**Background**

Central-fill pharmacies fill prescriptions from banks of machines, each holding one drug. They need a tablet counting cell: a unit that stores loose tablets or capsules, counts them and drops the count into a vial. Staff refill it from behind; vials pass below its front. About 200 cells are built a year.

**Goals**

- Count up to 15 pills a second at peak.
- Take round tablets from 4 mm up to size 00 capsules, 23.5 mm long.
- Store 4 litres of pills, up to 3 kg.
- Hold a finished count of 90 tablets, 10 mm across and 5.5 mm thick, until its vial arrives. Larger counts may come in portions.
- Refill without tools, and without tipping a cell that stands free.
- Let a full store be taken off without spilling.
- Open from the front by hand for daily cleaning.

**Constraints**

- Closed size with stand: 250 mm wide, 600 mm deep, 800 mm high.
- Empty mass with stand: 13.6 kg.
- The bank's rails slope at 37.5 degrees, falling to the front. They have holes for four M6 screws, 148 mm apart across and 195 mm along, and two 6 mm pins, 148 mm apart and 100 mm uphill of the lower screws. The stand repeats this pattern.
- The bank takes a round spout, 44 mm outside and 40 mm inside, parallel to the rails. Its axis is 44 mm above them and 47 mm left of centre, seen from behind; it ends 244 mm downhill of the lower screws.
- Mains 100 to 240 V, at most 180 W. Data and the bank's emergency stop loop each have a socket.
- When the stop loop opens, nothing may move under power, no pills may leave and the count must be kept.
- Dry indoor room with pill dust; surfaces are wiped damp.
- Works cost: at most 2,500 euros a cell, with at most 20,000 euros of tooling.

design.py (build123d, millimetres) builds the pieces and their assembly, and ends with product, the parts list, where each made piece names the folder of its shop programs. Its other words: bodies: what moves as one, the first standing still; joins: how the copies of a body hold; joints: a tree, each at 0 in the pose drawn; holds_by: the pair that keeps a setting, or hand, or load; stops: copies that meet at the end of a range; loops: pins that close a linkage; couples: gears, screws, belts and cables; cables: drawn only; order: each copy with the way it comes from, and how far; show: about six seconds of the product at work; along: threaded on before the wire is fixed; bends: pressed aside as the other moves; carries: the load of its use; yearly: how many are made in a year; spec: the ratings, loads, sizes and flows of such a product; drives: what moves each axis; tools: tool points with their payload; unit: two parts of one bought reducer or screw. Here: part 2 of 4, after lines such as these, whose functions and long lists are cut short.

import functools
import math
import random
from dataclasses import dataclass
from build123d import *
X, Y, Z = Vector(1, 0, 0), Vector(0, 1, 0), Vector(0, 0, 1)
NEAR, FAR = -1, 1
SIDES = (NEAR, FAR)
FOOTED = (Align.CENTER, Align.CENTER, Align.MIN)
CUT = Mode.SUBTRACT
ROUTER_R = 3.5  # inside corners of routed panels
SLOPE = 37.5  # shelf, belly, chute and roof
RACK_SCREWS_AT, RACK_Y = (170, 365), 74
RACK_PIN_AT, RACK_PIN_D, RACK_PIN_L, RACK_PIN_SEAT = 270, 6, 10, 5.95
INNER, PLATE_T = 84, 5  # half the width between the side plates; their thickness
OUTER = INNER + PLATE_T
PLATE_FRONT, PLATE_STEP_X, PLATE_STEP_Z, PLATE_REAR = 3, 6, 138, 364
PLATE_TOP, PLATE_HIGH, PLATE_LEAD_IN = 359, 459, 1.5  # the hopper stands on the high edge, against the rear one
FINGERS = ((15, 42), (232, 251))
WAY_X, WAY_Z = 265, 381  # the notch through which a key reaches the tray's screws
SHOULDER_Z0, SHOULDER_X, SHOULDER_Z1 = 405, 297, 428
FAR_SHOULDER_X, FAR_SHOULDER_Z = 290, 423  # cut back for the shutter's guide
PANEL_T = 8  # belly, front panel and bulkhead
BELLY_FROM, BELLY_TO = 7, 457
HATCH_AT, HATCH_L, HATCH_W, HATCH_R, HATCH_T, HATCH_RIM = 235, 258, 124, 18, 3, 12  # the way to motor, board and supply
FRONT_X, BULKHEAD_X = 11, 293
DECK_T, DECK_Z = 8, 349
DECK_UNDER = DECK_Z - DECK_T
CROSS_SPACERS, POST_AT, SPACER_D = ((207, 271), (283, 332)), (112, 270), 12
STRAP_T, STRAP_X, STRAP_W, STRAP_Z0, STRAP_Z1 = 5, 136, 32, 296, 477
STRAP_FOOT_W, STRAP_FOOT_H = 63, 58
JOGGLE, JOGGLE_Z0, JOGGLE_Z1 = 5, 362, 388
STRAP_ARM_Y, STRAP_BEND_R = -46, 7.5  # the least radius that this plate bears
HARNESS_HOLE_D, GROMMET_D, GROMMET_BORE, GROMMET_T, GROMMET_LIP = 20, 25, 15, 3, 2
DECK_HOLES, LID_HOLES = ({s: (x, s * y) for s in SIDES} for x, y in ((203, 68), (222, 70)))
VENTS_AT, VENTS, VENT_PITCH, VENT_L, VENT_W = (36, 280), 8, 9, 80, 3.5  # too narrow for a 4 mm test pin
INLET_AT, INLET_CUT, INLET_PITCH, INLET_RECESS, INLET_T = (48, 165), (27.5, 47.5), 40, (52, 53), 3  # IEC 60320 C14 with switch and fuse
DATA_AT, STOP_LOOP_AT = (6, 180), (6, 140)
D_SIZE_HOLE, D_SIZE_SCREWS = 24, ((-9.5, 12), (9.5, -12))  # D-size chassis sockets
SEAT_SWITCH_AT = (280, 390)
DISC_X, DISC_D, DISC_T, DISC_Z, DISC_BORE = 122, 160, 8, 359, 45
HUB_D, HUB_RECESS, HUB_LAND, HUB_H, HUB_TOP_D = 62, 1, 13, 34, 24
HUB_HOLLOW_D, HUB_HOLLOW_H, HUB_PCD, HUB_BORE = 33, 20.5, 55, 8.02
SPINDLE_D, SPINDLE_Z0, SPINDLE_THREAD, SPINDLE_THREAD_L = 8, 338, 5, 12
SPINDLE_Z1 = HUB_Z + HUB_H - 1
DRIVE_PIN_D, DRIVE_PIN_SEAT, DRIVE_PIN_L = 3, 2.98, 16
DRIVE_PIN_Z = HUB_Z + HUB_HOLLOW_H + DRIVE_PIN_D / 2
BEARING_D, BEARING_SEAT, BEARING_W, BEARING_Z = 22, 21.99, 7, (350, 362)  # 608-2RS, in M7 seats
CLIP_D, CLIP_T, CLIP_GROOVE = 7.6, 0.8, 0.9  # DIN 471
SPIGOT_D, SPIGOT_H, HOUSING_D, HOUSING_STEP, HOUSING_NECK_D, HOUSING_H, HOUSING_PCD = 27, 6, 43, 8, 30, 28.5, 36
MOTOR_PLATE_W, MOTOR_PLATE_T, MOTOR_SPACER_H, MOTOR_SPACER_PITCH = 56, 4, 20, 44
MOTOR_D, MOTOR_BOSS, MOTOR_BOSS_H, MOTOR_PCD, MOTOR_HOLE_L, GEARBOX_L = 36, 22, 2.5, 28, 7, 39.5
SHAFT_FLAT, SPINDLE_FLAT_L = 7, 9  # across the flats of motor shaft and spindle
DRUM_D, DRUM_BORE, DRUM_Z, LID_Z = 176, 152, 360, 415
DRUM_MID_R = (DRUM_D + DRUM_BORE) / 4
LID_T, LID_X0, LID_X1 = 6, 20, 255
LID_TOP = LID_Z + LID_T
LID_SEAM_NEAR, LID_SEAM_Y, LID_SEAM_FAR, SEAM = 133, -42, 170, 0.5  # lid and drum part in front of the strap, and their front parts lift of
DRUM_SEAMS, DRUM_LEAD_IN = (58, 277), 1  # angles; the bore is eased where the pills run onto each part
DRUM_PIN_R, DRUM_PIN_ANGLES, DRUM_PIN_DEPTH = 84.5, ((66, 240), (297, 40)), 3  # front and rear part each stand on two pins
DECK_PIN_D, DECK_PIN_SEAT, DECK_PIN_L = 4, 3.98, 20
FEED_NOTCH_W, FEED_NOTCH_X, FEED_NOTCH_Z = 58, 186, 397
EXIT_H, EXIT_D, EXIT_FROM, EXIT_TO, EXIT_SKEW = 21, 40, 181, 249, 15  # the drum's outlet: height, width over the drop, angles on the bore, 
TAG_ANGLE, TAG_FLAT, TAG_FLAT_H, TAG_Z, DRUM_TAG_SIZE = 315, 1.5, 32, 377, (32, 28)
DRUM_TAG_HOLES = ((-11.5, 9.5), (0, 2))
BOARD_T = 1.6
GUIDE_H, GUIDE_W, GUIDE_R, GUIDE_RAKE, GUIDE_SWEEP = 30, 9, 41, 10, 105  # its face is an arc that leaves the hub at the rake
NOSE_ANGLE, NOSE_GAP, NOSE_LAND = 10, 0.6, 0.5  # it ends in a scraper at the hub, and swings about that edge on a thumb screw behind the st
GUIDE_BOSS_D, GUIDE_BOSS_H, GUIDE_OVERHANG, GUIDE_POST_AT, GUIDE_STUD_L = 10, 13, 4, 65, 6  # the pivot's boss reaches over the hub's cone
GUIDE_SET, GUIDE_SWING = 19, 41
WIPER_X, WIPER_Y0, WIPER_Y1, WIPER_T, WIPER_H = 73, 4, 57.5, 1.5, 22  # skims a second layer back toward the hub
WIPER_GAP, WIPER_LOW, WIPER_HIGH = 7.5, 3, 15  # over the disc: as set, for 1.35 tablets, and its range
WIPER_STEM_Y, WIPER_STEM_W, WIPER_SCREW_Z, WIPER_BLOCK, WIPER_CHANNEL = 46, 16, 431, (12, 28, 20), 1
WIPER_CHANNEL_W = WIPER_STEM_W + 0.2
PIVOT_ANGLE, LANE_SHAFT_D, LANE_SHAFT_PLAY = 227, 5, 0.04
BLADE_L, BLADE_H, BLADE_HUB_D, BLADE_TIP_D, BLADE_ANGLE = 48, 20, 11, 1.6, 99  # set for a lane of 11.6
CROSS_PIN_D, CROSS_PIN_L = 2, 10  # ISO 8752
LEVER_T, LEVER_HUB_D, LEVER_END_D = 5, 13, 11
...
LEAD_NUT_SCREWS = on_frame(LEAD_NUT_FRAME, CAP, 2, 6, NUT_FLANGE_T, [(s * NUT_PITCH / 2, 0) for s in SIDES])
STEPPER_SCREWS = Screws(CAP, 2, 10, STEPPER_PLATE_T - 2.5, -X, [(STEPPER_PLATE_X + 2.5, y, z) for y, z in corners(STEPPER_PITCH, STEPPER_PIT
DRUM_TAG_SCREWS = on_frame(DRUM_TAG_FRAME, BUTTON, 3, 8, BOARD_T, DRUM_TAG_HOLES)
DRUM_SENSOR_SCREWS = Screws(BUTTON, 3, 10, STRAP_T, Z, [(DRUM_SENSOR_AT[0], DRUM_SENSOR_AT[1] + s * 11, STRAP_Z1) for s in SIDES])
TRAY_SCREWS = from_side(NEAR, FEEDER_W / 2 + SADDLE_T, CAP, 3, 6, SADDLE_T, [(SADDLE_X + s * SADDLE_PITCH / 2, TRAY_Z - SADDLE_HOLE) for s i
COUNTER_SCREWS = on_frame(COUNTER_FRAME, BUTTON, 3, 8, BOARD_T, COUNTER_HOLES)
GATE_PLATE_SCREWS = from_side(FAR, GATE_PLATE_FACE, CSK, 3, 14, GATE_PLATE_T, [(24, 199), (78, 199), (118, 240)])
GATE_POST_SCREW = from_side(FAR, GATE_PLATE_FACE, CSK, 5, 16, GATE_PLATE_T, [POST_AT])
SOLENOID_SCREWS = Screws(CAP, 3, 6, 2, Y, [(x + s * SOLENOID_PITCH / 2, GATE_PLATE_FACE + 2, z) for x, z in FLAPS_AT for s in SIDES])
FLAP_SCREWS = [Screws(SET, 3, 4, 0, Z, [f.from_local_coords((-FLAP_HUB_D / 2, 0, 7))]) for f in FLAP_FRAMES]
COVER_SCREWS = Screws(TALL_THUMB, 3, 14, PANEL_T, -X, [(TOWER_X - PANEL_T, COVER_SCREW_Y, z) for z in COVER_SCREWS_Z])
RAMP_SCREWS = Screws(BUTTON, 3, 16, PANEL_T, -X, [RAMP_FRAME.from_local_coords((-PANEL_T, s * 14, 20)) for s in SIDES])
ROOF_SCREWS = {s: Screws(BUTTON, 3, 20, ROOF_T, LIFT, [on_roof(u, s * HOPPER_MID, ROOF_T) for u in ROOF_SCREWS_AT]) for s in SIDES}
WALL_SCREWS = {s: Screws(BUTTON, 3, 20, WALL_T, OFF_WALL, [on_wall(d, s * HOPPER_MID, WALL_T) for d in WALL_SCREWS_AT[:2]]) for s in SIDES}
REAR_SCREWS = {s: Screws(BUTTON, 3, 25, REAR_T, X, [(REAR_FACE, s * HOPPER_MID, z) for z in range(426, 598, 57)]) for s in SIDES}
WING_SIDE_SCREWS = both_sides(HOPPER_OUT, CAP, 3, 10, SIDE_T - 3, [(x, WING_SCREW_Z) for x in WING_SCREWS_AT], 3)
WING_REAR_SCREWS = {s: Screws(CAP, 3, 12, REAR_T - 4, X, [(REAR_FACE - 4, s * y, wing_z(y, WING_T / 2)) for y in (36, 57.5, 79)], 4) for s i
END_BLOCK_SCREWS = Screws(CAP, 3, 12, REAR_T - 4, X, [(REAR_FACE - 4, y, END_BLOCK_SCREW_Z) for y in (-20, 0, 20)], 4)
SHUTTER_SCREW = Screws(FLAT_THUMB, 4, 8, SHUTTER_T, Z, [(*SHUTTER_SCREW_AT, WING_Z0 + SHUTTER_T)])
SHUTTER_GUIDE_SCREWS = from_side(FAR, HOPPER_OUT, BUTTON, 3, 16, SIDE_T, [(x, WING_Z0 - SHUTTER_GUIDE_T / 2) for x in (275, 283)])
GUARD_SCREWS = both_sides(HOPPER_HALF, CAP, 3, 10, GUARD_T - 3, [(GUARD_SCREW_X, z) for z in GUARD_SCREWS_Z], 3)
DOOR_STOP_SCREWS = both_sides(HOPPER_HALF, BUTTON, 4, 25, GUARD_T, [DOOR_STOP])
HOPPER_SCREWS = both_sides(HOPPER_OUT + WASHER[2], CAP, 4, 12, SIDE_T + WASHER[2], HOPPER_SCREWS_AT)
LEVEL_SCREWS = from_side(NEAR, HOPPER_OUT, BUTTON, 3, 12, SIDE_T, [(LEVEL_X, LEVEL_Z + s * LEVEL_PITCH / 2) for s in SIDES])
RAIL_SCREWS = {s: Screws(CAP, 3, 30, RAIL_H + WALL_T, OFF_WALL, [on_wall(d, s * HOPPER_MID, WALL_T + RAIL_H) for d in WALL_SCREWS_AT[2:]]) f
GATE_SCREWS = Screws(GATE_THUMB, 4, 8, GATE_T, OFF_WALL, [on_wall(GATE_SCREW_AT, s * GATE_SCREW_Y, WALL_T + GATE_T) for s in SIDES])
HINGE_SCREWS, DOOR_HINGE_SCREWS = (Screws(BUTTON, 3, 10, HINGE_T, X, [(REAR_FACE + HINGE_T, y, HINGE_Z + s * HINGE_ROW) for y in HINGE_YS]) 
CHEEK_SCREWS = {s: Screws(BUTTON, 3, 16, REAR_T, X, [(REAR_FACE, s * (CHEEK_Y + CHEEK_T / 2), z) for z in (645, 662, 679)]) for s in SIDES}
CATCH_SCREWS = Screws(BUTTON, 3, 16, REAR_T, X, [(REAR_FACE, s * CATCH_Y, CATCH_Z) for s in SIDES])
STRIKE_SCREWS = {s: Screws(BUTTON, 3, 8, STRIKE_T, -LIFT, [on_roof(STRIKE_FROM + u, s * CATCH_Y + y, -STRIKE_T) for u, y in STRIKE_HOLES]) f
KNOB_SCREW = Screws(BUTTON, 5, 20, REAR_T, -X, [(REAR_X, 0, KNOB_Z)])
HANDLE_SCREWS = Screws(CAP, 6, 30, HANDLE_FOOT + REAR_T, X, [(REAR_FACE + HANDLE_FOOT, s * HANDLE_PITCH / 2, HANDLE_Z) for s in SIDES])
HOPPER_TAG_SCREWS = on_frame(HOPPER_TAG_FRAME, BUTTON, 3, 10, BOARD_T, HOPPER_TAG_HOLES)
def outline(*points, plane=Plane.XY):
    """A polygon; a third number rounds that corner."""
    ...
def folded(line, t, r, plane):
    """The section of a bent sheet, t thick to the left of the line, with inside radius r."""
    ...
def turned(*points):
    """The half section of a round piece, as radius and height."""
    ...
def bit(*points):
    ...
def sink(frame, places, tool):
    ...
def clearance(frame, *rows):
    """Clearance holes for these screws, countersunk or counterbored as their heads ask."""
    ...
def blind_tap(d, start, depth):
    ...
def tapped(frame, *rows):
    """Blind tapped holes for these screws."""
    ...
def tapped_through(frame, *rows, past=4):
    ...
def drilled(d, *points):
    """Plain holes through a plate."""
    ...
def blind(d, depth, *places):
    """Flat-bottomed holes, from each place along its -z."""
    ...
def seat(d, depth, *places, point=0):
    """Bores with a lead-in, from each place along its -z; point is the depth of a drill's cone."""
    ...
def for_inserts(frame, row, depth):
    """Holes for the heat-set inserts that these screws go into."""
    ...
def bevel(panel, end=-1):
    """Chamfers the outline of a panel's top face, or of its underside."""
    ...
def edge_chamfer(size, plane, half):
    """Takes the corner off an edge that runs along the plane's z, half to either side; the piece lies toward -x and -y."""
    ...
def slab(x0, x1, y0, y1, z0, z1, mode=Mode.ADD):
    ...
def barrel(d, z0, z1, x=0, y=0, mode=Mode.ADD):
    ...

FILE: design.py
# ---------------------------------------------------------------- frame
def side_plate(side):
    (front0, front1), (rear0, rear1) = FINGERS
    frame, outside = PLATE_FRAMES[side], Z * -side
    shoulder = [(FAR_SHOULDER_X, FAR_SHOULDER_Z), (FAR_SHOULDER_X, SHOULDER_Z0)] if side == FAR else []
    with BuildPart() as plate:
        extrude(outline(
            (PLATE_STEP_X, slope_z(PLATE_STEP_X)), (PLATE_REAR, slope_z(PLATE_REAR)), (PLATE_REAR, PLATE_HIGH), (SHOULDER_X, PLATE_HIGH), (SHOULDER_X, SHOULDER_Z1),
            *shoulder, (WAY_X, SHOULDER_Z0), (WAY_X, WAY_Z), (rear1, WAY_Z), (rear1, LID_Z, 2), (rear0, LID_Z, 2), (rear0, PLATE_TOP),
            (front1, PLATE_TOP), (front1, LID_Z, 2), (front0, LID_Z, 2), (front0, PLATE_TOP),
            (PLATE_FRONT, PLATE_TOP), (PLATE_FRONT, PLATE_STEP_Z), (PLATE_STEP_X, PLATE_STEP_Z)), PLATE_T, Z)
        edge_chamfer(PLATE_LEAD_IN, Plane((PLATE_REAR, PLATE_HIGH, PLATE_T * (side == NEAR)), outside, outside.cross(Y)), PLATE_REAR - SHOULDER_X)
        clearance(frame, DECK_SCREWS[side], DECK_SMALL_SCREWS[side], BELLY_SCREWS[side], BULKHEAD_SCREWS[side], SPACER_SCREWS[side], EARTH_SCREWS[side], CLAMP_SCREWS[side])
        tapped(frame, LID_SCREWS, REAR_LID_SCREWS)
        tapped_through(frame, HOPPER_SCREWS[side])
        if side == NEAR:
            clearance(frame, POST_SCREW, CHUTE_SCREWS, SENSOR_SCREWS)
            tapped_through(frame, STRAP_SCREWS)
        else:
            clearance(frame, FRONT_SIDE_SCREWS, SUPPLY_SCREWS)
            drilled(PROXIMITY_D, SEAT_SWITCH_AT)
            slab(CAM_X - 1.5, CAM_X + CAM_T + 1.5, LOCK_AT[1] - CAM_R + 4, LOCK_AT[1] + CAM_W / 2 + 1, 0, PLATE_T, CUT)  # takes the lock's cam
    return plate.part


def make_near_plate():
    return side_plate(NEAR)


def make_far_plate():
    return side_plate(FAR)


def make_deck():
    x0, notch, mouth, drop = FRONT_X + PANEL_T, STRAP_X + STRAP_W, EXIT_D / 2, DROP_W / 2
    with BuildPart() as deck:
        slab(x0, BULKHEAD_X, -INNER, INNER, 0, DECK_T)
        slab(STRAP_X, notch, -INNER, 3 - INNER, 0, DECK_T, CUT)  # clears the strap's screws
        sink(DECK_FRAME, [HOOD_FRAME.location], bit((0, 0), (mouth, 0), (drop, drop - mouth), (drop, -DECK_T), (0, -DECK_T)))
        seat(SPIGOT_D + 0.3, DECK_T, (DISC_X, 0, DECK_T))
        drilled(HARNESS_HOLE_D, *DECK_HOLES.values())
        blind(GROMMET_D + 2, DECK_T - GROMMET_T, *[(x, y, DECK_T) for x, y in DECK_HOLES.values()])
        drilled(4, *corners(*FEEDER_STUDS, FEEDER_X))
        seat(DECK_PIN_SEAT, DECK_Z - DECK_PINS[0].position.Z, *[(p.position.X, p.position.Y, DECK_T) for p in DECK_PINS], point=1.1)
        clearance(DECK_FRAME, HOUSING_SCREWS, DECK_EARTH_SCREW)
        tapped_through(DECK_FRAME, MOTOR_PLATE_SCREWS, CONTROL_SCREWS, HOOD_SCREW)
        tapped(DECK_FRAME, *DECK_SCREWS.values(), *DECK_SMALL_SCREWS.values(), FRONT_SCREWS, DECK_REAR_SCREWS)
    return deck.part


def hatch_outline(inset):
    with BuildSketch() as sketch:
        with Locations((HATCH_AT, 0)):
            RectangleRounded(HATCH_L - 2 * inset, HATCH_W - 2 * inset, HATCH_R - inset)
    return sketch.sketch


def make_belly():
    with BuildPart() as belly:
        slab(BELLY_FROM, BELLY_TO, -INNER, INNER, 0, PANEL_T)
        extrude(hatch_outline(HATCH_RIM), PANEL_T, Z, mode=CUT)
        extrude(hatch_outline(0), HATCH_T, Z, mode=CUT)
        seat(RACK_PIN_D + 0.2, RACK_PIN_L / 2 + 1, *[facing((RACK_PIN_AT, s * RACK_Y, 0), -Z) for s in SIDES])
        for_inserts(BELLY_FRAME, RACK_SCREWS, PANEL_T)
        for_inserts(BELLY_FRAME, HATCH_SCREWS, PANEL_T - HATCH_T)
        tapped(BELLY_FRAME, *BELLY_SCREWS.values())
    return belly.part


def make_hatch():
    with BuildPart() as hatch:
        extrude(hatch_outline(0.4), HATCH_T, Z)
        clearance(BELLY_FRAME, HATCH_SCREWS)
    return hatch.part


def make_front_panel():
    low, y, z = math.ceil(slope_z(FRONT_X + PANEL_T, PANEL_T)), TOWER_Y1 + 0.5, DECK_UNDER
    with BuildPart() as panel:
        extrude(outline((y, low), (INNER, low), (INNER, LID_Z), (-INNER, LID_Z), (-INNER, z), (y, z)), PANEL_T, Z)
        drilled(2 * ROUTER_R, (y - 2, z - 2))  # corner relief
        with BuildSketch():
            with Locations(INLET_AT):
                RectangleRounded(*INLET_CUT, 2)
            with Locations(VENTS_AT), GridLocations(VENT_PITCH, 0, VENTS, 1):
                SlotOverall(VENT_L, VENT_W, rotation=90)
        extrude(amount=PANEL_T, mode=CUT)
        with BuildSketch():
            with Locations(INLET_AT):
                RectangleRounded(*INLET_RECESS, 6)  # leaves the 5 mm of panel that the inlet takes
        extrude(amount=INLET_T, mode=CUT)
        drilled(D_SIZE_HOLE, DATA_AT, STOP_LOOP_AT)
        clearance(FRONT_FRAME, FRONT_SCREWS, INLET_SCREWS)
        tapped_through(FRONT_FRAME, DATA_SCREWS, STOP_LOOP_SCREWS)
        tapped(FRONT_FRAME, FRONT_SIDE_SCREWS)
    return panel.part


def make_bulkhead():
    low, notch, edge, top = math.ceil(slope_z(BULKHEAD_X + PANEL_T, PANEL_T)), FEED_NOTCH_W / 2, 44, SHOULDER_Z1 - 3
    step, below = SHUTTER_Y1 + SHUTTER_TRAVEL + 1, WING_Z0 - 2  # the open shutter passes over it
    half = [(INNER, low), (INNER, top), (step, top), (step, below, ROUTER_R), (edge, below), (notch, FEED_NOTCH_Z + 14), (notch, FEED_NOTCH_Z, ROUTER_R)]
    with BuildPart() as bulkhead:
        extrude(outline(*half, *[(-p[0], *p[1:]) for p in half[::-1]]), PANEL_T, Z)
        clearance(BULKHEAD_FRAME, DECK_REAR_SCREWS)
        tapped(BULKHEAD_FRAME, *BULKHEAD_SCREWS.values())
    return bulkhead.part


def spacer(length, d, depth):
    r = SPACER_D / 2
    with BuildPart() as bar:
        revolve(turned((0, 0), (r - 0.5, 0), (r, 0.5), (r, length - 0.5), (r - 0.5, length), (0, length)), Axis.Z)
        sink(Plane.XY, [facing((0, 0, 0), -Z), facing((0, 0, length), Z)], blind_tap(d, 0, depth))
    return bar.part


def make_cross_spacer():
    return spacer(2 * INNER, 4, 11)


def make_tower_post():
    return spacer(INNER + CHAMBER_Y1, 5, 12)


STRAP_TOP = STRAP_Z1 - STRAP_Z0 - STRAP_T
STRAP_LINE = [(0, 0), (0, JOGGLE_Z0 - STRAP_Z0), (-JOGGLE, JOGGLE_Z1 - STRAP_Z0), (-JOGGLE, STRAP_TOP), (STRAP_ARM_Y + OUTER, STRAP_TOP)]
STRAP_FOOT = [(STRAP_W, 0), (STRAP_FOOT_W, 0, 3), (STRAP_FOOT_W, STRAP_FOOT_H, 3), (STRAP_W, STRAP_FOOT_H)]


def make_strap():
    with BuildPart() as strap:
        extrude(folded(STRAP_LINE, STRAP_T, STRAP_BEND_R, Plane.YZ), STRAP_W, X)
        extrude(outline(*STRAP_FOOT, plane=Plane.XZ), STRAP_T, -Y)
        clearance(STRAP_FRAME, STRAP_SCREWS, DRUM_SENSOR_SCREWS)
    return strap.part


# ---------------------------------------------------------------- disc and its drive
def make_bearing_housing():
    bore, shoulder, spigot, body, neck = BEARING_SEAT / 2, BEARING_D / 2 - 1.5, SPIGOT_D / 2, HOUSING_D / 2, HOUSING_NECK_D / 2
    lower, upper = BEARING_Z[0] + BEARING_W - DECK_Z, BEARING_Z[1] - DECK_Z
    with BuildPart() as housing:
        revolve(turned(
            (bore + 0.5, -SPIGOT_H), (spigot - 0.5, -SPIGOT_H), (spigot, 0.5 - SPIGOT_H), (spigot, 0), (body, 0), (body, HOUSING_STEP), (neck, HOUSING_STEP),
            (neck, HOUSING_H - 0.5), (neck - 0.5, HOUSING_H), (bore + 0.5, HOUSING_H), (bore, HOUSING_H - 1), (bore, upper), (shoulder, upper),
            (shoulder, lower), (bore, lower), (bore, 1 - SPIGOT_H)), Axis.Z)
        tapped_through(HOUSING_FRAME, HOUSING_SCREWS)
    return housing.part


CLIP_GROOVES = (BEARING_Z[0] - CLIP_GROOVE - SPINDLE_Z0, BEARING_Z[1] + BEARING_W - SPINDLE_Z0)  # lower flanks


def make_spindle():
    r, thread, top = SPINDLE_D / 2, SPINDLE_THREAD / 2, SPINDLE_Z1 - SPINDLE_Z0
    end = top + SPINDLE_THREAD_L
    with BuildPart() as spindle:
        revolve(turned((0, 0), (r - 0.5, 0), (r, 0.5), (r, top - 1.5), (r - 0.7, top), (thread - 0.6, top), (thread - 0.6, top + 2), (thread, top + 2),
                       (thread, end - 0.6), (thread - 0.6, end), (0, end)), Axis.Z)
        for z in CLIP_GROOVES:
            revolve(turned((CLIP_D / 2, z), (r, z), (r, z + CLIP_GROOVE), (CLIP_D / 2, z + CLIP_GROOVE)), Axis.Z, mode=CUT)
        slab(-r, r, -r, r - SHAFT_FLAT, 0, SPINDLE_FLAT_L, CUT)
        with Locations(facing((0, 0, DRIVE_PIN_Z - SPINDLE_Z0), Y)):
            Cylinder(DRIVE_PIN_SEAT / 2, 2 * SPINDLE_D, mode=CUT)
    return spindle.part


def make_motor_plate():
    with BuildPart() as plate:
        with BuildSketch():
            RectangleRounded(MOTOR_PLATE_W, MOTOR_PLATE_W, 6)
        extrude(amount=MOTOR_PLATE_T)
        drilled(MOTOR_BOSS + 0.2, (0, 0))
        clearance(MOTOR_FRAME, MOTOR_SCREWS, MOTOR_PLATE_SCREWS)
    return plate.part


def make_disc():
    with BuildPart() as disc:
        barrel(DISC_D, 0, DISC_T)
        drilled(DISC_BORE, (0, 0))
        barrel(HUB_D + 0.1, DISC_T - HUB_RECESS, DISC_T, mode=CUT)
        clearance(DISC_FRAME, DISC_SCREWS)
    return disc.part


def make_disc_hub():
    bore, hollow = HUB_BORE / 2, HUB_HOLLOW_D / 2
    with BuildPart() as hub:
        revolve(turned((hollow, 0), (HUB_D / 2, 0), (HUB_D / 2, HUB_LAND), (HUB_TOP_D / 2, HUB_H), (bore, HUB_H), (bore, HUB_HOLLOW_H), (hollow, HUB_HOLLOW_H)), Axis.Z)
        with BuildSketch(Plane.XY.offset(HUB_HOLLOW_H)):
            SlotCenterToCenter(DRIVE_PIN_L, DRIVE_PIN_D + 0.1, rotation=90)
        extrude(amount=DRIVE_PIN_D, mode=CUT)
        tapped(HUB_FRAME, DISC_SCREWS)
    return hub.part


def make_hood():
    r, top, room, drum = HOOD_D / 2, HOOD_TOP_D / 2, DRUM_Z + EXIT_H - DECK_Z, (DISC_X - DROP_X, -DROP_Y)
    foot, ledge = HOOD_FOOT_D / 2, DISC_Z - DECK_Z
    with BuildPart() as hood:
        with BuildSketch(Plane.XZ):
            with BuildLine():
                Polyline((top, HOOD_H), (0, HOOD_H), (0, room), (HOOD_ROOF_D / 2, room), (EXIT_D / 2, HOOD_ROOM_H), (EXIT_D / 2, 0), (foot, 0), (foot, HOOD_LAND), (r, HOOD_LAND))
                TangentArc((r, HOOD_LAND), (top, HOOD_H), tangent=(0, 1))
            make_face()
        revolve(axis=Axis.Z)
        barrel(DISC_D + 2, 0, HOOD_H, *drum, mode=CUT)
        barrel(DRUM_D + 1.5, ledge, HOOD_H, *drum, mode=CUT)
        slab(-foot, TOWER_X - DROP_X, -foot, foot, 0, HOOD_LAND, CUT)
        seat(DECK_PIN_D + 0.2, HOOD_LAND, facing((HOOD_PIN[0] - DROP_X, HOOD_PIN[1] - DROP_Y, 0), -Z))
        clearance(HOOD_FRAME, HOOD_SCREW)
    return hood.part


# ---------------------------------------------------------------- lid, drum and lane guide
LID_HALF = OUTER + 1.5


def lid_seam(side):
    """The edge of the front lid (side -1) or of the rear one, from near to far."""
    near, far, y = LID_SEAM_NEAR + side * SEAM / 2, LID_SEAM_FAR + side * SEAM / 2, LID_SEAM_Y - side * SEAM / 2
    return (near, -LID_HALF), (near, y, 5 - side * SEAM / 2), (far, y, 5 + side * SEAM / 2), (far, LID_HALF)


def make_lid():
    reach, play = math.hypot(*GUIDE_POST), 0.2  # the slot is wider than its screw by twice the play
    widest, short = NOSE_ANGLE + math.degrees(math.atan2(GUIDE_POST[1], GUIDE_POST[0])), math.degrees(play / reach)
    guide_slot = Edge.make_three_point_arc(*[polar(reach, widest - a, *NOSE) for a in (short, GUIDE_SWING / 2, GUIDE_SWING - short)])
    with BuildPart() as lid:
        extrude(outline((LID_X0, -LID_HALF), *lid_seam(-1), (LID_X0, LID_HALF)), LID_T, Z)
        seat(BUSH_D, LID_T, (*PIVOT, LID_T))
        drilled(GUIDE_SCREWS.d + play, NOSE)
        with BuildSketch():
            SlotArc(guide_slot, GUIDE_SCREWS.d + 2 * play)
            with Locations((WIPER_X + WIPER_T / 2, WIPER_STEM_Y)):
                SlotCenterToCenter(WIPER_STEM_W, 3.5, rotation=90)
        extrude(amount=LID_T, dir=Z, mode=CUT)
        clearance(LID_FRAME, LID_SCREWS, DRUM_SCREWS, WIPER_BLOCK_SCREWS, LAMP_PLATE_SCREWS, STEPPER_PLATE_SCREWS)
        tapped_through(LID_FRAME, LID_KNOBS)
    return lid.part


def make_rear_lid():
    notch = FEED_NOTCH_W / 2
    with BuildPart() as lid:
        extrude(outline(*lid_seam(1)[::-1], (LID_X1, -LID_HALF), (LID_X1, -notch), (FEED_NOTCH_X, -notch, 6), (FEED_NOTCH_X, notch, 6), (LID_X1, notch), (LID_X1, LID_HALF)), LID_T, Z)
        with BuildSketch():
            for side, (x, y) in LID_HOLES.items():
                SlotCenterPoint((x, side * LID_HALF), (x, y), HARNESS_HOLE_D)  # the harness is laid in from the side
        extrude(amount=LID_T, mode=CUT)
        clearance(LID_FRAME, REAR_LID_SCREWS, REAR_DRUM_SCREWS)
    return lid.part


EXIT_AT, EXIT_START = (DROP_X - DISC_X, DROP_Y), polar(DRUM_BORE / 2, EXIT_FROM)
EXIT_HEEL = polar(BLADE_HUB_D / 2 + 0.7, -EXIT_SKEW, *polar(DRUM_MID_R, PIVOT_ANGLE))
EXIT_NOTCH = [(0, 0), EXIT_START, polar(30, EXIT_FROM + 90, *EXIT_START), EXIT_AT, polar(25, 270 - EXIT_SKEW, *EXIT_HEEL), EXIT_HEEL, polar(DRUM_BORE / 2, EXIT_TO)]
DRUM_H, SEAM_ANGLE = LID_Z - DRUM_Z, math.degrees(SEAM / DRUM_MID_R)


def drum_wall(start, end, pins):
    """The part of the ring between two seams, anticlockwise as the disc turns."""
    r, bore, gap = DRUM_D / 2, DRUM_BORE / 2, SEAM_ANGLE / 2
    face = Plane.XZ.rotated((0, 0, start + gap))
    with BuildPart() as wall:
        revolve(outline((bore, 0), (r, 0), (r, DRUM_H), (bore, DRUM_H), plane=face), Axis.Z, (end - start) % 360 - 2 * gap)
        chamfer(wall.edges().sort_by_distance(face.from_local_coords((bore, DRUM_H / 2, 0)))[0], DRUM_LEAD_IN)
        seat(DECK_PIN_D + 0.2, DRUM_PIN_DEPTH, *[facing((x - DISC_X, y, 0), -Z) for x, y in pins])
    return wall.part


def make_drum():
    with BuildPart() as drum:
        add(drum_wall(*DRUM_SEAMS, DRUM_PINS[0]))
        extrude(outline(*EXIT_NOTCH), EXIT_H, Z, mode=CUT)
        barrel(EXIT_D, 0, EXIT_H, *EXIT_AT, mode=CUT)
        seat(LANE_SHAFT_D + 0.1, DRUM_H, (*polar(DRUM_MID_R, PIVOT_ANGLE), DRUM_H))
        tapped(DRUM_FRAME, DRUM_SCREWS)
    return drum.part


def make_rear_drum():
    r = DRUM_D / 2
    with BuildPart() as drum:
        add(drum_wall(*DRUM_SEAMS[::-1], DRUM_PINS[1]))
        slab(0, r, -FEED_NOTCH_W / 2, FEED_NOTCH_W / 2, FEED_NOTCH_Z - DRUM_Z, DRUM_H, CUT)
        with Locations(Rot(Z=TAG_ANGLE)):
            slab(r - TAG_FLAT, r + 1, -20, 20, 0, TAG_FLAT_H, CUT)
        tapped(DRUM_FRAME, REAR_DRUM_SCREWS, DRUM_TAG_SCREWS)
    return drum.part

def make_spiral_guide():
    """About its nose, with x pointing away from the hub at the widest setting. It is faced to height, and runs 1 over the disc."""
    hub, mid, step = NOSE_R - NOSE_LAND, GUIDE_R - GUIDE_W / 2, GUIDE_H - GUIDE_BOSS_H
    start, end = -GUIDE_RAKE, GUIDE_SWEEP - GUIDE_RAKE
    with BuildSketch() as band:
        with BuildLine():
            outer, inner = (CenterArc(GUIDE_CENTRE, r, start, GUIDE_SWEEP) for r in (GUIDE_R, GUIDE_R - GUIDE_W))
            Line(inner @ 0, outer @ 0)
            ThreePointArc(outer @ 1, polar(GUIDE_W / 2, end + 90, *polar(mid, end, *GUIDE_CENTRE)), inner @ 1)
        make_face()
    with BuildSketch() as head:
        add(band.sketch)
        Circle(GUIDE_BOSS_D / 2)
        fillet(head.vertices().sort_by_distance((0, GUIDE_BOSS_D / 2, 0))[0], GUIDE_W / 2)
    with BuildPart() as guide:
        extrude(band.sketch, step, Z)
        barrel(2 * hub, 0, step, -NOSE_R, mode=CUT)
        extrude(Pos(Z=step) * head.sketch, GUIDE_BOSS_H, Z)
        barrel(2 * (hub - GUIDE_OVERHANG), step, GUIDE_H, -NOSE_R, mode=CUT)
        sink(GUIDE_FRAME, GUIDE_POSTS, blind_tap(4, 0, GUIDE_STUD_L))
    return guide.part


def make_wiper():
    y0, y1 = WIPER_STEM_Y - WIPER_STEM_W / 2, WIPER_STEM_Y + WIPER_STEM_W / 2
    lowest, highest = (WIPER_SCREW_Z - DISC_Z - gap for gap in (WIPER_HIGH, WIPER_LOW))  # the screw's places in the slot
    with BuildPart() as wiper:
        extrude(outline((WIPER_Y0, 0, 2), (WIPER_Y1, 0), (WIPER_Y1, WIPER_H), (y1, WIPER_H), (y1, highest + 10, 3), (y0, highest + 10, 3), (y0, WIPER_H, 3), (WIPER_Y0, WIPER_H, 3)), WIPER_T, Z)
        with BuildSketch():
            with Locations((WIPER_STEM_Y, (lowest + highest) / 2)):
                SlotOverall(highest - lowest + WIPER_SCREW.d, WIPER_SCREW.d + 0.4, rotation=90)
        extrude(amount=WIPER_T, mode=CUT)
    return wiper.part


def make_wiper_block():
    t, w, h = WIPER_BLOCK
    with BuildPart() as block:
        slab(0, t, -w / 2, w / 2, 0, h)
        slab(0, WIPER_CHANNEL, -WIPER_CHANNEL_W / 2, WIPER_CHANNEL_W / 2, 0, h, CUT)
        tapped_through(WIPER_BLOCK_FRAME, WIPER_SCREW, past=t)
        tapped(WIPER_BLOCK_FRAME, WIPER_BLOCK_SCREWS)
    return block.part


def teardrop(big, small, length):
    lean = math.degrees(math.asin((big - small) / 2 / length))
    with BuildSketch() as drop:
        with BuildLine():
            tips, roots = [polar(small / 2, s * (90 - lean), length) for s in SIDES], [polar(big / 2, s * (90 - lean)) for s in SIDES]
            Line(roots[0], tips[0])
            ThreePointArc(tips[0], (length + small / 2, 0), tips[1])
            Line(tips[1], roots[1])
            ThreePointArc(roots[1], (-big / 2, 0), roots[0])
        make_face()
    return drop.sketch


def cross_hole(z):
    with Locations(facing((0, 0, z), Y)):
        Cylinder(CROSS_PIN_D / 2, 30, mode=CUT)


def make_lane_blade():
    with BuildPart() as blade:
        extrude(teardrop(BLADE_HUB_D, BLADE_TIP_D, BLADE_L), BLADE_H, Z)
        seat(LANE_SHAFT_D, BLADE_H, (0, 0, BLADE_H))
        cross_hole(BLADE_H / 2)
    return blade.part


LANE_SHAFT_L = LEVER_Z + LEVER_T - BLADE_FRAME.origin.Z


def make_lane_shaft():
    r = (LANE_SHAFT_D - LANE_SHAFT_PLAY) / 2
    with BuildPart() as shaft:
        revolve(turned((0, 0), (r - 0.4, 0), (r, 0.4), (r, LANE_SHAFT_L - 0.4), (r - 0.4, LANE_SHAFT_L), (0, LANE_SHAFT_L)), Axis.Z)
        cross_hole(BLADE_H / 2)
        cross_hole(LANE_SHAFT_L - LEVER_T / 2)
    return shaft.part


def make_lane_lever():
    with BuildPart() as lever:
        extrude(teardrop(LEVER_HUB_D, LEVER_END_D, LEVER_L + LEVER_SLOT), LEVER_T, Z)
        seat(LANE_SHAFT_D, LEVER_T, facing((0, 0, 0), -Z))
        with BuildSketch():
            with Locations((LEVER_L + LEVER_SLOT / 2, 0)):
                SlotCenterToCenter(LEVER_SLOT + 1, LANE_PIN_D + 0.1)
        extrude(amount=LEVER_T, mode=CUT)
        cross_hole(LEVER_T / 2)
    return lever.part


def make_lamp_plate():
    axis = LANE_Z - LID_TOP
    with BuildPart() as plate:
        extrude(outline((LANE_PLATE_Y0, 0), (LAMP_POST_Y1, 0), (LAMP_POST_Y1, LAMP_POST_H, 3), (LAMP_POST_Y0, LAMP_POST_H, 3),
                        (LAMP_POST_Y0, LANE_PLATE_H, 2), (LANE_PLATE_Y0, LANE_PLATE_H, 2)), LAMP_PLATE_T, Z)
        seat(ROD_D + 0.1, 3.5, *[(s * ROD_Y, axis, LAMP_PLATE_T) for s in SIDES], point=1.2)
        drilled(PROXIMITY_D, (HOME_AT[0], HOME_AT[1] - LID_TOP))
        drilled(LAMP_D + 0.2, ((LAMP_POST_Y0 + LAMP_POST_Y1) / 2, LAMP_Z - LID_TOP))
        tapped(LAMP_PLATE_FRAME, LAMP_PLATE_SCREWS)
    return plate.part


def make_stepper_plate():
    axis = LANE_Z - LID_TOP
    with BuildPart() as plate:
        extrude(outline((LANE_PLATE_Y0, 0), (STEPPER_PLATE_Y1, 0), (STEPPER_PLATE_Y1, LANE_PLATE_H, 2), (LANE_PLATE_Y0, LANE_PLATE_H, 2)), STEPPER_PLATE_T, Z)
        drilled(STEPPER_BOSS + 0.1, (0, axis))
        seat(ROD_SEAT, 7, *[facing((s * ROD_Y, axis, 0), -Z) for s in SIDES], point=1.1)
        clearance(STEPPER_PLATE_FRAME, STEPPER_SCREWS)
        tapped(STEPPER_PLATE_FRAME, STEPPER_PLATE_SCREWS)
    return plate.part


def make_carriage():
    length = CARRIAGE_X1 - CARRIAGE_X0
    with BuildPart() as carriage:
        slab(-CARRIAGE_W / 2, CARRIAGE_W / 2, -CARRIAGE_H / 2, CARRIAGE_H / 2, 0, length)
        seat(ROD_D + 0.1, length, *[(s * ROD_Y, 0, length) for s in SIDES])
        drilled(LEAD_SCREW_D + 1, (0, 0))
        with BuildSketch(Plane.XY.offset(length)):
            SlotOverall(NUT_FLANGE[0] + 1, NUT_FLANGE[1] + 1)
        extrude(amount=-NUT_POCKET, mode=CUT)
        blind(LEAD_NUT_D + 0.1, LEAD_NUT_L - NUT_FLANGE_T + 0.5, (0, 0, length - NUT_POCKET))
        tapped(CARRIAGE_FRAME, LEAD_NUT_SCREWS)
        seat(LANE_PIN_SEAT, LANE_PIN_L - LEVER_T + 0.5, facing((LANE_PIN_Y, -CARRIAGE_H / 2, LANE_PIN_X - CARRIAGE_X0), -Y), point=1.1)  # the lid keeps the pin from working out
    return carriage.part


# ---------------------------------------------------------------- tray
TRAY_L = TRAY_X1 - TRAY_X0
TRAY_SIDE_L, TRAY_END_W = TRAY_L - 3 * TRAY_T, TRAY_W - 5 * TRAY_T
TRAY_LINE = [(-TRAY_W / 2, TRAY_H), (-TRAY_W / 2, 0), (TRAY_W / 2, 0), (TRAY_W / 2, TRAY_H)]
TRAY_END_LINE = [(0, 0), (TRAY_L, 0), (TRAY_L, TRAY_END_H)]
EAR_STEP = [(EAR_STEP_L + EAR_STEP_H, TRAY_H), (EAR_STEP_L, TRAY_H + EAR_STEP_H, 2), (EAR_FOOT - EAR_STEP_H, TRAY_H + EAR_STEP_H)]
TRAY_EARS = {side: [(0, TRAY_H), *foot, (EAR_L, EAR_H, 4), (0, EAR_H, 4)] for side, foot in ((NEAR, EAR_STEP), (FAR, [(EAR_FOOT, TRAY_H)]))}
SADDLE_LINE = [(FEEDER_W / 2, 0), (-FEEDER_W / 2 - SADDLE_T, 0), (-FEEDER_W / 2 - SADDLE_T, -SADDLE_H)]


def make_tray():
    with BuildPart() as tray:
        extrude(folded(TRAY_LINE, TRAY_T, TRAY_T, Plane.YZ), TRAY_SIDE_L, X)
        extrude(folded(TRAY_END_LINE, TRAY_T, TRAY_T, Plane.XZ), TRAY_END_W / 2, Y, both=True)
        for side in SIDES:
            extrude(outline(*TRAY_EARS[side], plane=Plane.XZ.offset(-side * TRAY_W / 2)), TRAY_T, -Y * side)
    return tray.part


def make_saddle():
    with BuildPart() as saddle:
        extrude(folded(SADDLE_LINE, SADDLE_T, SADDLE_T, Plane.YZ), SADDLE_L / 2, X, both=True)
        clearance(SADDLE_FRAME, TRAY_SCREWS)
    return saddle.part


# ---------------------------------------------------------------- counter, chambers and chute
GLASS_POCKET = DROP_W + 2 * GLASS_T + 0.4


def make_sensor_block():
    lip, face, back, rail, end = (x - DROP_X for x in (SENSOR_X0, FRONT_X, FRONT_X + PANEL_T, SENSOR_RAIL_X, SENSOR_X1))
    y0, y1, wide = (y - DROP_Y for y in (-INNER, SENSOR_Y1, TOWER_Y1))
    floor, top = SENSOR_FLOOR - SENSOR_Z0, DECK_UNDER - SENSOR_PLAY - SENSOR_Z0
    with BuildPart() as block:
        extrude(outline((lip, y0), (end, y0), (end, y1), (back, y1, ROUTER_R), (back, wide), (lip, wide)), floor, Z)
        slab(face, back, y0, wide, floor, top)
        slab(rail, end, y0, y0 + SENSOR_RAIL, floor, top)
        with BuildSketch():
            RectangleRounded(DROP_W, DROP_W, ROUTER_R)
        extrude(amount=floor, mode=CUT)
        with BuildSketch(Plane.XY.offset(floor)):
            Rectangle(GLASS_POCKET, GLASS_POCKET)
            with GridLocations(GLASS_POCKET - 2, GLASS_POCKET - 2, 2, 2):
                Circle(1.75)
        extrude(amount=-GLASS_SEAT, mode=CUT)
        tapped(SENSOR_FRAME, SENSOR_SCREWS, COUNTER_SCREWS)
    return block.part


def make_dust_seal():
    with BuildPart() as seal:
        with BuildSketch():
            RectangleRounded(FELT_W, FELT_W, 3)
            RectangleRounded(DROP_W + 0.5, DROP_W + 0.5, 1, mode=CUT)
        extrude(amount=FELT_T)
    return seal.part


def tower_outline(z0):
    """Of chamber and gate plate; the rear corners clear the belly and the motor's plate."""
    return outline((TOWER_X, z0), (CHUTE_BLOCK_X1, z0), (CHAMBER_X1, 226), (CHAMBER_X1, 292), (SENSOR_X1 + 2, CHAMBER_Z1), (TOWER_X, CHAMBER_Z1))


def make_chamber():
    """Open to the front, where the ramp goes in. The batch lies wholly under the upper flap's sweep."""
    (x, z), roof, inlet = LOWER_LIP, FLAPS_AT[0][1] + FLAP_HUB_D / 2 + FLAP_PLAY, DROP_X + DROP_W / 2
    room = outline(
        (TOWER_X, 219), (CHAMBER_MOUTH, 205), (CHAMBER_MOUTH, CHAMBER_Z0), (x, CHAMBER_Z0), (x, z),
        (CHAMBER_REAR, z + (CHAMBER_REAR - x) * FLOOR_FALL, CHAMBER_R), (CHAMBER_REAR, 252, CHAMBER_R), (CHAMBER_WAIST, 262),
        (CHAMBER_WAIST, 273), (116, 290, CHAMBER_R), (78, roof, CHAMBER_R), (inlet, roof), (inlet, CHAMBER_Z1), (TOWER_X, CHAMBER_Z1))
    with BuildPart() as chamber:
        extrude(tower_outline(CHAMBER_Z0), INNER + CHAMBER_Y1, Z)
        extrude(room, CHAMBER_W, Z, mode=CUT)
        seat(SPACER_D + 0.2, INNER + CHAMBER_Y1, facing((*POST_AT, 0), -Z))
        seat(TOWER_PIN_D + 0.1, 9, *[facing((x, CHAMBER_Z0, CHAMBER_Y1 - y), -Y) for x, y in TOWER_PINS], point=1.2)
        tapped(CHAMBER_FRAME, GATE_PLATE_SCREWS, COVER_SCREWS)
    return chamber.part


def make_chamber_cover():
    with BuildPart() as cover:
        slab(0.5 - INNER, TOWER_Y1, CHAMBER_Z0 + 0.5, CHAMBER_Z1, 0, PANEL_T)
        clearance(COVER_FRAME, COVER_SCREWS, RAMP_SCREWS)
    return cover.part


def make_ramp():
    """The upper chamber's floor; it comes out with the cover."""
    length, lip = UPPER_LIP[0] - TOWER_X, UPPER_LIP[1] - RAMP_FRAME.origin.Z
    with BuildPart() as ramp:
        extrude(outline((0, 0), (length, 0), (length, lip), (0, lip + length * FLOOR_FALL), plane=Plane.XZ), FLAP_W / 2, Y, both=True)
        tapped(RAMP_FRAME, RAMP_SCREWS)
    return ramp.part


def make_gate_plate():
    with BuildPart() as plate:
        extrude(tower_outline(CHAMBER_Z0 + 0.5), GATE_PLATE_T, Z)
        seat(SOLENOID_PILOT_D + 0.1, GATE_PLATE_T, *[facing((x, z, 0), -Z) for x, z in FLAPS_AT])
        drilled(PROXIMITY_D, *FLAP_SWITCHES)
        clearance(GATE_PLATE_FRAME, GATE_PLATE_SCREWS, GATE_POST_SCREW)
        tapped_through(GATE_PLATE_FRAME, SOLENOID_SCREWS)
    return plate.part


FLAP_W = CHAMBER_W - 2 * FLAP_PLAY


def make_flap():
    with BuildPart() as flap:
        extrude(teardrop(FLAP_HUB_D, FLAP_T, FLAP_L), FLAP_W, Z)
        seat(FLAP_BORE, FLAP_W, (0, 0, FLAP_W), facing((0, 0, 0), -Z))
        tapped_through(FLAP_FRAMES[0], FLAP_SCREWS[0], past=2)
    return flap.part


def make_chute_block():
    x0, x1, axis = CHUTE_BLOCK_X0 - DROP_X, CHUTE_BLOCK_X1 - DROP_X, slope_z(DROP_X, CHUTE_LIFT) - CHAMBER_Z0
    low = [slope_z(x, CHUTE_BLOCK_LIFT) - CHAMBER_Z0 for x in (CHUTE_BLOCK_X0, CHUTE_BLOCK_X1)]
    socket, bore, throat, cone = CHUTE_TO - CHUTE_FROM, ELBOW_TO - CHUTE_FROM, THROAT_D / 2, FUNNEL_D / 2
    foot = FUNNEL_FOOT_D / 2
    with BuildPart() as block:
        extrude(outline((x0, low[0]), (x1, low[1]), (x1, 0), (x0, 0), plane=Plane.XZ.offset(DROP_Y - TOWER_Y1)), INNER + TOWER_Y1, -Y)
        sink(CHUTE_BLOCK_FRAME, [CHUTE_FRAME.location], bit((0, 0), (CHUTE_D / 2 + 0.1, 0), (CHUTE_D / 2 + 0.1, socket), (CHUTE_BORE / 2, socket), (CHUTE_BORE / 2, bore), (0, bore)))
        barrel(2 * throat, axis, 0, mode=CUT)
        sink(Plane.XY, [Pos(Y=CHAMBER_MID - DROP_Y)], bit((0, 0), (cone, 0), (foot, foot - cone), (0, foot - cone)))
        seat(TOWER_PIN_SEAT, 9, *[(x - DROP_X, y - DROP_Y, 0) for x, y in TOWER_PINS])
        tapped(CHUTE_BLOCK_FRAME, CHUTE_SCREWS)
    return block.part


def make_chute():
    with BuildPart() as chute:
        barrel(CHUTE_D, 0, CHUTE_TO - CHUTE_FROM)
        drilled(CHUTE_BORE, (0, 0))
    return chute.part


# ---------------------------------------------------------------- hopper
def hopper_side(side):
    frame = HOPPER_FRAMES[side]
    with BuildPart() as panel:
        extrude(outline(PEAK, (wall_x(SKIRT_TOP), SKIRT_TOP), (SKIRT_X, SKIRT_TOP, ROUTER_R), (SKIRT_X, SKIRT_Z), SKIRT_TIP,
                        (REAR_X, SKIRT_TIP[1] + (REAR_X - SKIRT_TIP[0]) * TAN), (REAR_X, PEAK[1] + (REAR_X - PEAK[0]) * TAN)), SIDE_T, Z)
        clearance(frame, WING_SIDE_SCREWS[side], HOPPER_SCREWS[side])
        for_inserts(frame, GUARD_SCREWS[side], SIDE_T)
        for_inserts(frame, DOOR_STOP_SCREWS[side], SIDE_T)
        tapped(frame, ROOF_SCREWS[side], WALL_SCREWS[side], RAIL_SCREWS[side], REAR_SCREWS[side])
        if side == NEAR:
            clearance(frame, LEVEL_SCREWS)
        else:
            drilled(DOOR_LEAD_HOLE_D, DOOR_LEAD_AT)
            clearance(frame, SHUTTER_GUIDE_SCREWS)
    return panel.part


def make_near_hopper_side():
    return hopper_side(NEAR)


def make_far_hopper_side():
    return hopper_side(FAR)


def guard(side):
    rise, (x, z) = (REAR_X - GUARD_X) * TAN, HOPPER_SCREWS_AT[0]
    with BuildPart() as panel:
        extrude(outline((GUARD_X, GUARD_Z0), (REAR_X, GUARD_Z0 + rise), (REAR_X, GUARD_Z1 + rise), (GUARD_X, GUARD_Z1),
                        (GUARD_X, z + 5), (x + 5, z + 5, 4.5), (x + 5, z - 5, 4.5), (GUARD_X, z - 5)), GUARD_T, Z)
        bevel(panel, -1 if side == NEAR else 0)
        drilled(10, HOPPER_SCREWS_AT[1])
        clearance(GUARD_FRAMES[side], GUARD_SCREWS[side], DOOR_STOP_SCREWS[side])
    return panel.part


def make_near_guard():
    return guard(NEAR)


def make_far_guard():
    return guard(FAR)


def make_roof():
    with BuildPart() as roof:
        slab(ROOF_FROM, ROOF_TO, -HOPPER_OUT, HOPPER_OUT, 0, ROOF_T)
        clearance(ROOF_FRAME, *ROOF_SCREWS.values())
        tapped_through(ROOF_FRAME, *STRIKE_SCREWS.values())
    return roof.part


def make_front_wall():
    half = [(0, HOPPER_OUT), (WALL_SIDE_L, HOPPER_OUT), (WALL_L, WALL_FOOT_Y), (WALL_L, OUTLET_W / 2), (OUTLET_AT, OUTLET_W / 2, 6)]
    with BuildPart() as wall:
        extrude(outline(*half, *[(p[0], -p[1], *p[2:]) for p in half[::-1]]), WALL_T, Z)
        edge_chamfer(WALL_MITRE, Plane((WALL_L, 0, WALL_T), X, -Y), HOPPER_OUT)
        clearance(WALL_FRAME, *WALL_SCREWS.values(), *RAIL_SCREWS.values())
        for_inserts(WALL_FRAME, GATE_SCREWS, WALL_T)
    return wall.part


def wing_section(side):
    """The far wing's heel is higher, for the shutter."""
    low = WING_Z0 + (SHUTTER_T + SHUTTER_PLAY) * (side == FAR)
    heel = SLOT_Y + (low - wing_z(SLOT_Y, WING_T)) / math.tan(math.radians(WING_TILT))
    return [(side * y, z - WING_Z0) for y, z in ((SLOT_Y, low), (heel, low), (HOPPER_IN, wing_z(HOPPER_IN, WING_T)), (HOPPER_IN, wing_z(HOPPER_IN)), (SLOT_Y, wing_z(SLOT_Y)))]


WING_SEAT_Y = INNER - 1


def wing(side):
    with BuildPart() as bar:
        extrude(outline(*wing_section(side), plane=Plane.YZ), REAR_X - PEAK[0], -X)
        split(bisect_by=Plane(on_wall(0) - WING_FRAME.origin, z_dir=-OFF_WALL))
        slab(PEAK[0] - REAR_X, 0, side * WING_SEAT_Y, side * HOPPER_IN, 0, PLATE_HIGH - WING_Z0, CUT)  # its seat on the side plate
        tapped(WING_FRAME, WING_SIDE_SCREWS[side], WING_REAR_SCREWS[side])
        if side == NEAR:
            sink(WING_FRAME, [PROBE_PLACE], bit((0, 1), (PROXIMITY_D / 2, 1), (PROXIMITY_D / 2, -WING_T - 1), (0, -WING_T - 1)))
    return bar.part


def make_near_wing():
    return wing(NEAR)


def make_far_wing():
    return wing(FAR)


def make_end_block():
    ears, top, slot = WING_Z0 - END_BLOCK_Z0, wing_z(SLOT_Y) - END_BLOCK_Z0, SLOT_Y - 0.4
    nose = top - END_BLOCK_T * math.tan(math.radians(WING_TILT))
    with BuildPart() as block:
        slab(-END_BLOCK_T, 0, -END_BLOCK_W / 2, END_BLOCK_W / 2, 0, ears)
        slab(-END_BLOCK_T, 0, -slot, slot, ears, top)
        extrude(outline((0, top), (-END_BLOCK_T, top), (-END_BLOCK_T, nose), plane=Plane.XZ), SLOT_Y, Y, both=True, mode=CUT)
        tapped(END_BLOCK_FRAME, END_BLOCK_SCREWS)
    return block.part


SHUTTER_Y0, TAIL_W = SHUTTER_PLAY - SLOT_Y, TAIL_X1 - SHUTTER_X0
SHUTTER_LINE = [(SHUTTER_Y0, 0), (TAIL_Y1, 0), (TAIL_Y1, TAIL_H)]
SHUTTER_BLADE = [(TAIL_W, SHUTTER_Y0), (SHUTTER_X1 - SHUTTER_X0, SHUTTER_Y0, 1), (SHUTTER_X1 - SHUTTER_X0, SHUTTER_Y1, 3), (TAIL_W, SHUTTER_Y1)]


def shutter_slot():
    with BuildSketch() as slot:
        with Locations((SHUTTER_SCREW_AT[0] - SHUTTER_X0, SHUTTER_SCREW_AT[1] - SHUTTER_TRAVEL / 2)):
            SlotOverall(SHUTTER_TRAVEL + SHUTTER_SCREW.d, SHUTTER_SCREW.d + 0.4, rotation=90)
    return slot.sketch


def make_shutter():
    with BuildPart() as shutter:
        extrude(folded(SHUTTER_LINE, SHUTTER_T, SHUTTER_T, Plane.YZ), TAIL_W, X)
        extrude(outline(*SHUTTER_BLADE), SHUTTER_T, Z)
        extrude(shutter_slot(), SHUTTER_T, Z, mode=CUT)
    return shutter.part


def make_shutter_guide():
    x0, fence, x1 = (x - SHUTTER_X0 for x in (SHUTTER_GUIDE_X0, TAIL_X1 + 0.2, SHUTTER_GUIDE_X1))
    with BuildPart() as guide:
        slab(x0, x1, SHUTTER_GUIDE_Y0, HOPPER_IN, -SHUTTER_GUIDE_T, 0)
        slab(fence, x1, SHUTTER_Y1 + SHUTTER_TRAVEL + 1, HOPPER_IN, 0, 2 * SHUTTER_T)
        for_inserts(SHUTTER_FRAME, SHUTTER_SCREW, SHUTTER_GUIDE_T)
        tapped(SHUTTER_FRAME, SHUTTER_GUIDE_SCREWS)
    return guide.part


REAR_H = HINGE_Z - DOOR_GAP / 2 - REAR_Z0
SILL_END = HOPPER_IN - SILL - 1  # where the cutter stops, short of the sides


def make_rear_panel():
    with BuildPart() as panel:
        slab(-HOPPER_HALF, HOPPER_HALF, 0, REAR_H, 0, REAR_T)
        bevel(panel)
        edge_chamfer(SILL, Plane((0, REAR_H, 0), Y, -X), SILL_END)
        sink(Plane.XY, [Pos(s * SILL_END, REAR_H + 1) for s in SIDES], bit((0, -1), (SILL + 2, -1), (0, SILL + 1)))
        with BuildSketch():
            with Locations((LOCK_AT[0], LOCK_AT[1] - REAR_Z0)):
                Circle(LOCK_D / 2 + 0.2)
                Rectangle(2 * LOCK_D, LOCK_FLATS + 0.3, mode=Mode.INTERSECT)
        extrude(amount=REAR_T, mode=CUT)
        clearance(REAR_FRAME, *REAR_SCREWS.values(), *WING_REAR_SCREWS.values(), END_BLOCK_SCREWS, HANDLE_SCREWS)
        tapped_through(REAR_FRAME, HINGE_SCREWS, HOPPER_TAG_SCREWS)
    return panel.part


def make_door():
    with BuildPart() as door:
        slab(-HOPPER_HALF, HOPPER_HALF, DOOR_GAP / 2, HEIGHT - HINGE_Z, 0, REAR_T)
        bevel(door)
        clearance(DOOR_FRAME, *CHEEK_SCREWS.values(), CATCH_SCREWS, KNOB_SCREW)
        tapped_through(DOOR_FRAME, DOOR_HINGE_SCREWS)
    return door.part


def make_cheek():
    face = REAR_X - HINGE_X
    top, end = (face, math.sqrt(CHEEK_R**2 - face**2)), polar(CHEEK_R, 90 + CHEEK_ANGLE)
    play = math.degrees(0.5 / DOOR_STOP_R)  # the slot is 1 wider than its screw
    slot = Edge.make_three_point_arc(*[polar(DOOR_STOP_R, 90 + DOOR_STOP_ANGLE + a) for a in (0, DOOR_SWING / 2, DOOR_SWING - play)])
    with BuildPart() as cheek:
        with BuildSketch():
            with BuildLine():
                Polyline(end, (face - 1, face - 1), (face, 4), top)
                ThreePointArc(top, (-CHEEK_R, 0), end)
            make_face()
            SlotArc(slot, 5, mode=CUT)
        extrude(amount=CHEEK_T, dir=Z)
        drilled(6.1, polar(DOOR_MAGNET_R, 90 + DOOR_MAGNET_ANGLE))
        tapped(CHEEK_FRAMES[NEAR], CHEEK_SCREWS[NEAR])
    return cheek.part

def make_flow_gate():
    half = [(GATE_FROM, GATE_Y, 4), (GATE_WAIST, GATE_Y, 4), (GATE_NECK, TONGUE_W / 2, 4), (GATE_TO, TONGUE_W / 2, 2)]
    with BuildPart() as gate:
        extrude(outline(*half, *[(d, -y, r) for d, y, r in half[::-1]]), GATE_T, Z)
        with BuildSketch():
            with Locations(*[(GATE_SCREW_AT - (GATE_OPEN + GATE_SHUT) / 2, s * GATE_SCREW_Y) for s in SIDES]):
                SlotOverall(GATE_SHUT - GATE_OPEN + 4, 4.4)
        extrude(amount=GATE_T, mode=CUT)
    return gate.part


def make_gate_rail():
    half = RAIL_L / 2
    with BuildPart() as rail:
        slab(-half, half, RAIL_Y0 - HOPPER_MID, RAIL_Y1 - HOPPER_MID, 0, RAIL_H)
        slab(-half, half, RAIL_Y0 - HOPPER_MID, GATE_Y + 0.3 - HOPPER_MID, 0, GATE_T + 0.3, CUT)
        clearance(RAIL_FRAMES[FAR], RAIL_SCREWS[FAR])
    return rail.part


STRIKE_BEND = (REAR_X - CATCH_H - STRIKE_T - PEAK[0]) / COS - STRIKE_FROM
STRIKE_LINE = [polar(CATCH_Z + CATCH_D / 2 - on_roof(STRIKE_FROM + STRIKE_BEND).Z, 90 - SLOPE, STRIKE_BEND), (STRIKE_BEND, 0), (0, 0)]


def make_strike():
    with BuildPart() as strike:
        extrude(folded(STRIKE_LINE, STRIKE_T, STRIKE_T, Plane.XZ), STRIKE_W / 2, Y, both=True)
        with BuildSketch():
            with Locations(*STRIKE_HOLES):
                SlotCenterToCenter(STRIKE_SLOT, CLEARANCE[3])  # it is set to the shut door's magnet
        extrude(amount=-STRIKE_T, mode=CUT)
    return strike.part


def make_door_seal():
    half, notch = HOPPER_IN - 0.5, STRIKE_W / 2 + 2
    with BuildPart() as seal:
        slab(-half, half, 0, FOAM_H, 0, FOAM_T)
        for side in SIDES:
            slab(side * CATCH_Y - notch, side * CATCH_Y + notch, FOAM_WEB, FOAM_H, 0, FOAM_T, CUT)
    return seal.part


# ---------------------------------------------------------------- circuit boards
def board(size, holes):
    with BuildPart() as card:
        Box(*size, BOARD_T, align=FOOTED)
        drilled(3.2, *holes)
    return card.part


def make_control_board():
    return board(CONTROL_SIZE, corners(*CONTROL_HOLES))


def make_drum_tag_board():
    return board(DRUM_TAG_SIZE, DRUM_TAG_HOLES)


def make_hopper_tag_board():
    return board(HOPPER_TAG_SIZE, HOPPER_TAG_HOLES)


COUNTER_WINDOW = DROP_W + 2 * GLASS_T + 1.5


def make_counter_board():
    with BuildPart() as card:
        slab(*COUNTER_OUTLINE, 0, BOARD_T)
        with BuildSketch():
            RectangleRounded(COUNTER_WINDOW, COUNTER_WINDOW, 1)
        extrude(amount=BOARD_T, mode=CUT)
        drilled(3.2, *COUNTER_HOLES)
    return card.part


# ---------------------------------------------------------------- bought parts
def socket_recess(d, top, depth):
    with BuildSketch(Plane.XY.offset(top)) as hexagon:
        RegularPolygon(d / 2, 6, major_radius=False)
    extrude(hexagon.sketch, depth, -Z, mode=CUT)


def flutes(d, count, z0, z1):
    with Locations((0, 0, z0)), PolarLocations(d / 2, count):
        Box(0.6, 0.6, z1 - z0, rotation=(0, 0, 45), align=FOOTED, mode=CUT)


@functools.cache
def make_screw(kind, d, length):
    r = d / 2
    tip = ((0, -length), (0.78 * r, -length), (r, 0.12 * d - length))
    with BuildPart() as screw:
        if kind == CSK:
            revolve(turned(*tip, (r, -0.62 * d), (1.12 * d, 0), (0, 0)), Axis.Z)
            socket_recess({3: 2, 4: 2.5, 5: 3}[d], 0, 0.44 * d)
        elif kind == CAP:
            head = {2: 1.9, 3: 2.75, 4: 3.5, 5: 4.25, 6: 5}[d]
            revolve(turned(*tip, (r, 0), (head, 0), (head, 0.9 * d), (0.9 * head, d), (0, d)), Axis.Z)
            socket_recess({2: 1.5, 3: 2.5, 4: 3, 5: 4, 6: 5}[d], d, 0.55 * d)
        elif kind == BUTTON:
            revolve(turned(*tip, (r, 0), (0.95 * d, 0), (0.95 * d, 0.08 * d), (0.82 * d, 0.55 * d, 0.5 * d), (0, 0.55 * d)), Axis.Z)
            socket_recess({3: 2, 4: 2.5, 5: 3}[d], 0.55 * d, 0.35 * d)
        elif kind == SET:
            revolve(turned(*tip, (r, 0), (0, 0)), Axis.Z)
            socket_recess(r, 0, 0.4 * length)
        else:
            collar, collar_h, head, height = {BRASS_THUMB: (4, 7, 6, 14), TALL_THUMB: (3, 5, 4.5, 12), GATE_THUMB: (5, 14, 8, 24), FLAT_THUMB: (4, 6, 8, 9.5), NYLON_THUMB: (3, 1.5, 4, 6)}[kind]
            revolve(turned(*tip, (r, 0), (collar, 0), (collar, collar_h), (head, collar_h, 0.8), (head, height, 1.2), (0, height)), Axis.Z)
            flutes(2 * head, 20, collar_h, height)
    return screw.part


def make_nut(d):
    flats, height = NUTS[d]
    with BuildPart() as nut:
        with BuildSketch():
            RegularPolygon(flats / 2, 6, major_radius=False)
            Circle(d / 2, mode=CUT)
        extrude(amount=height)
    return nut.part
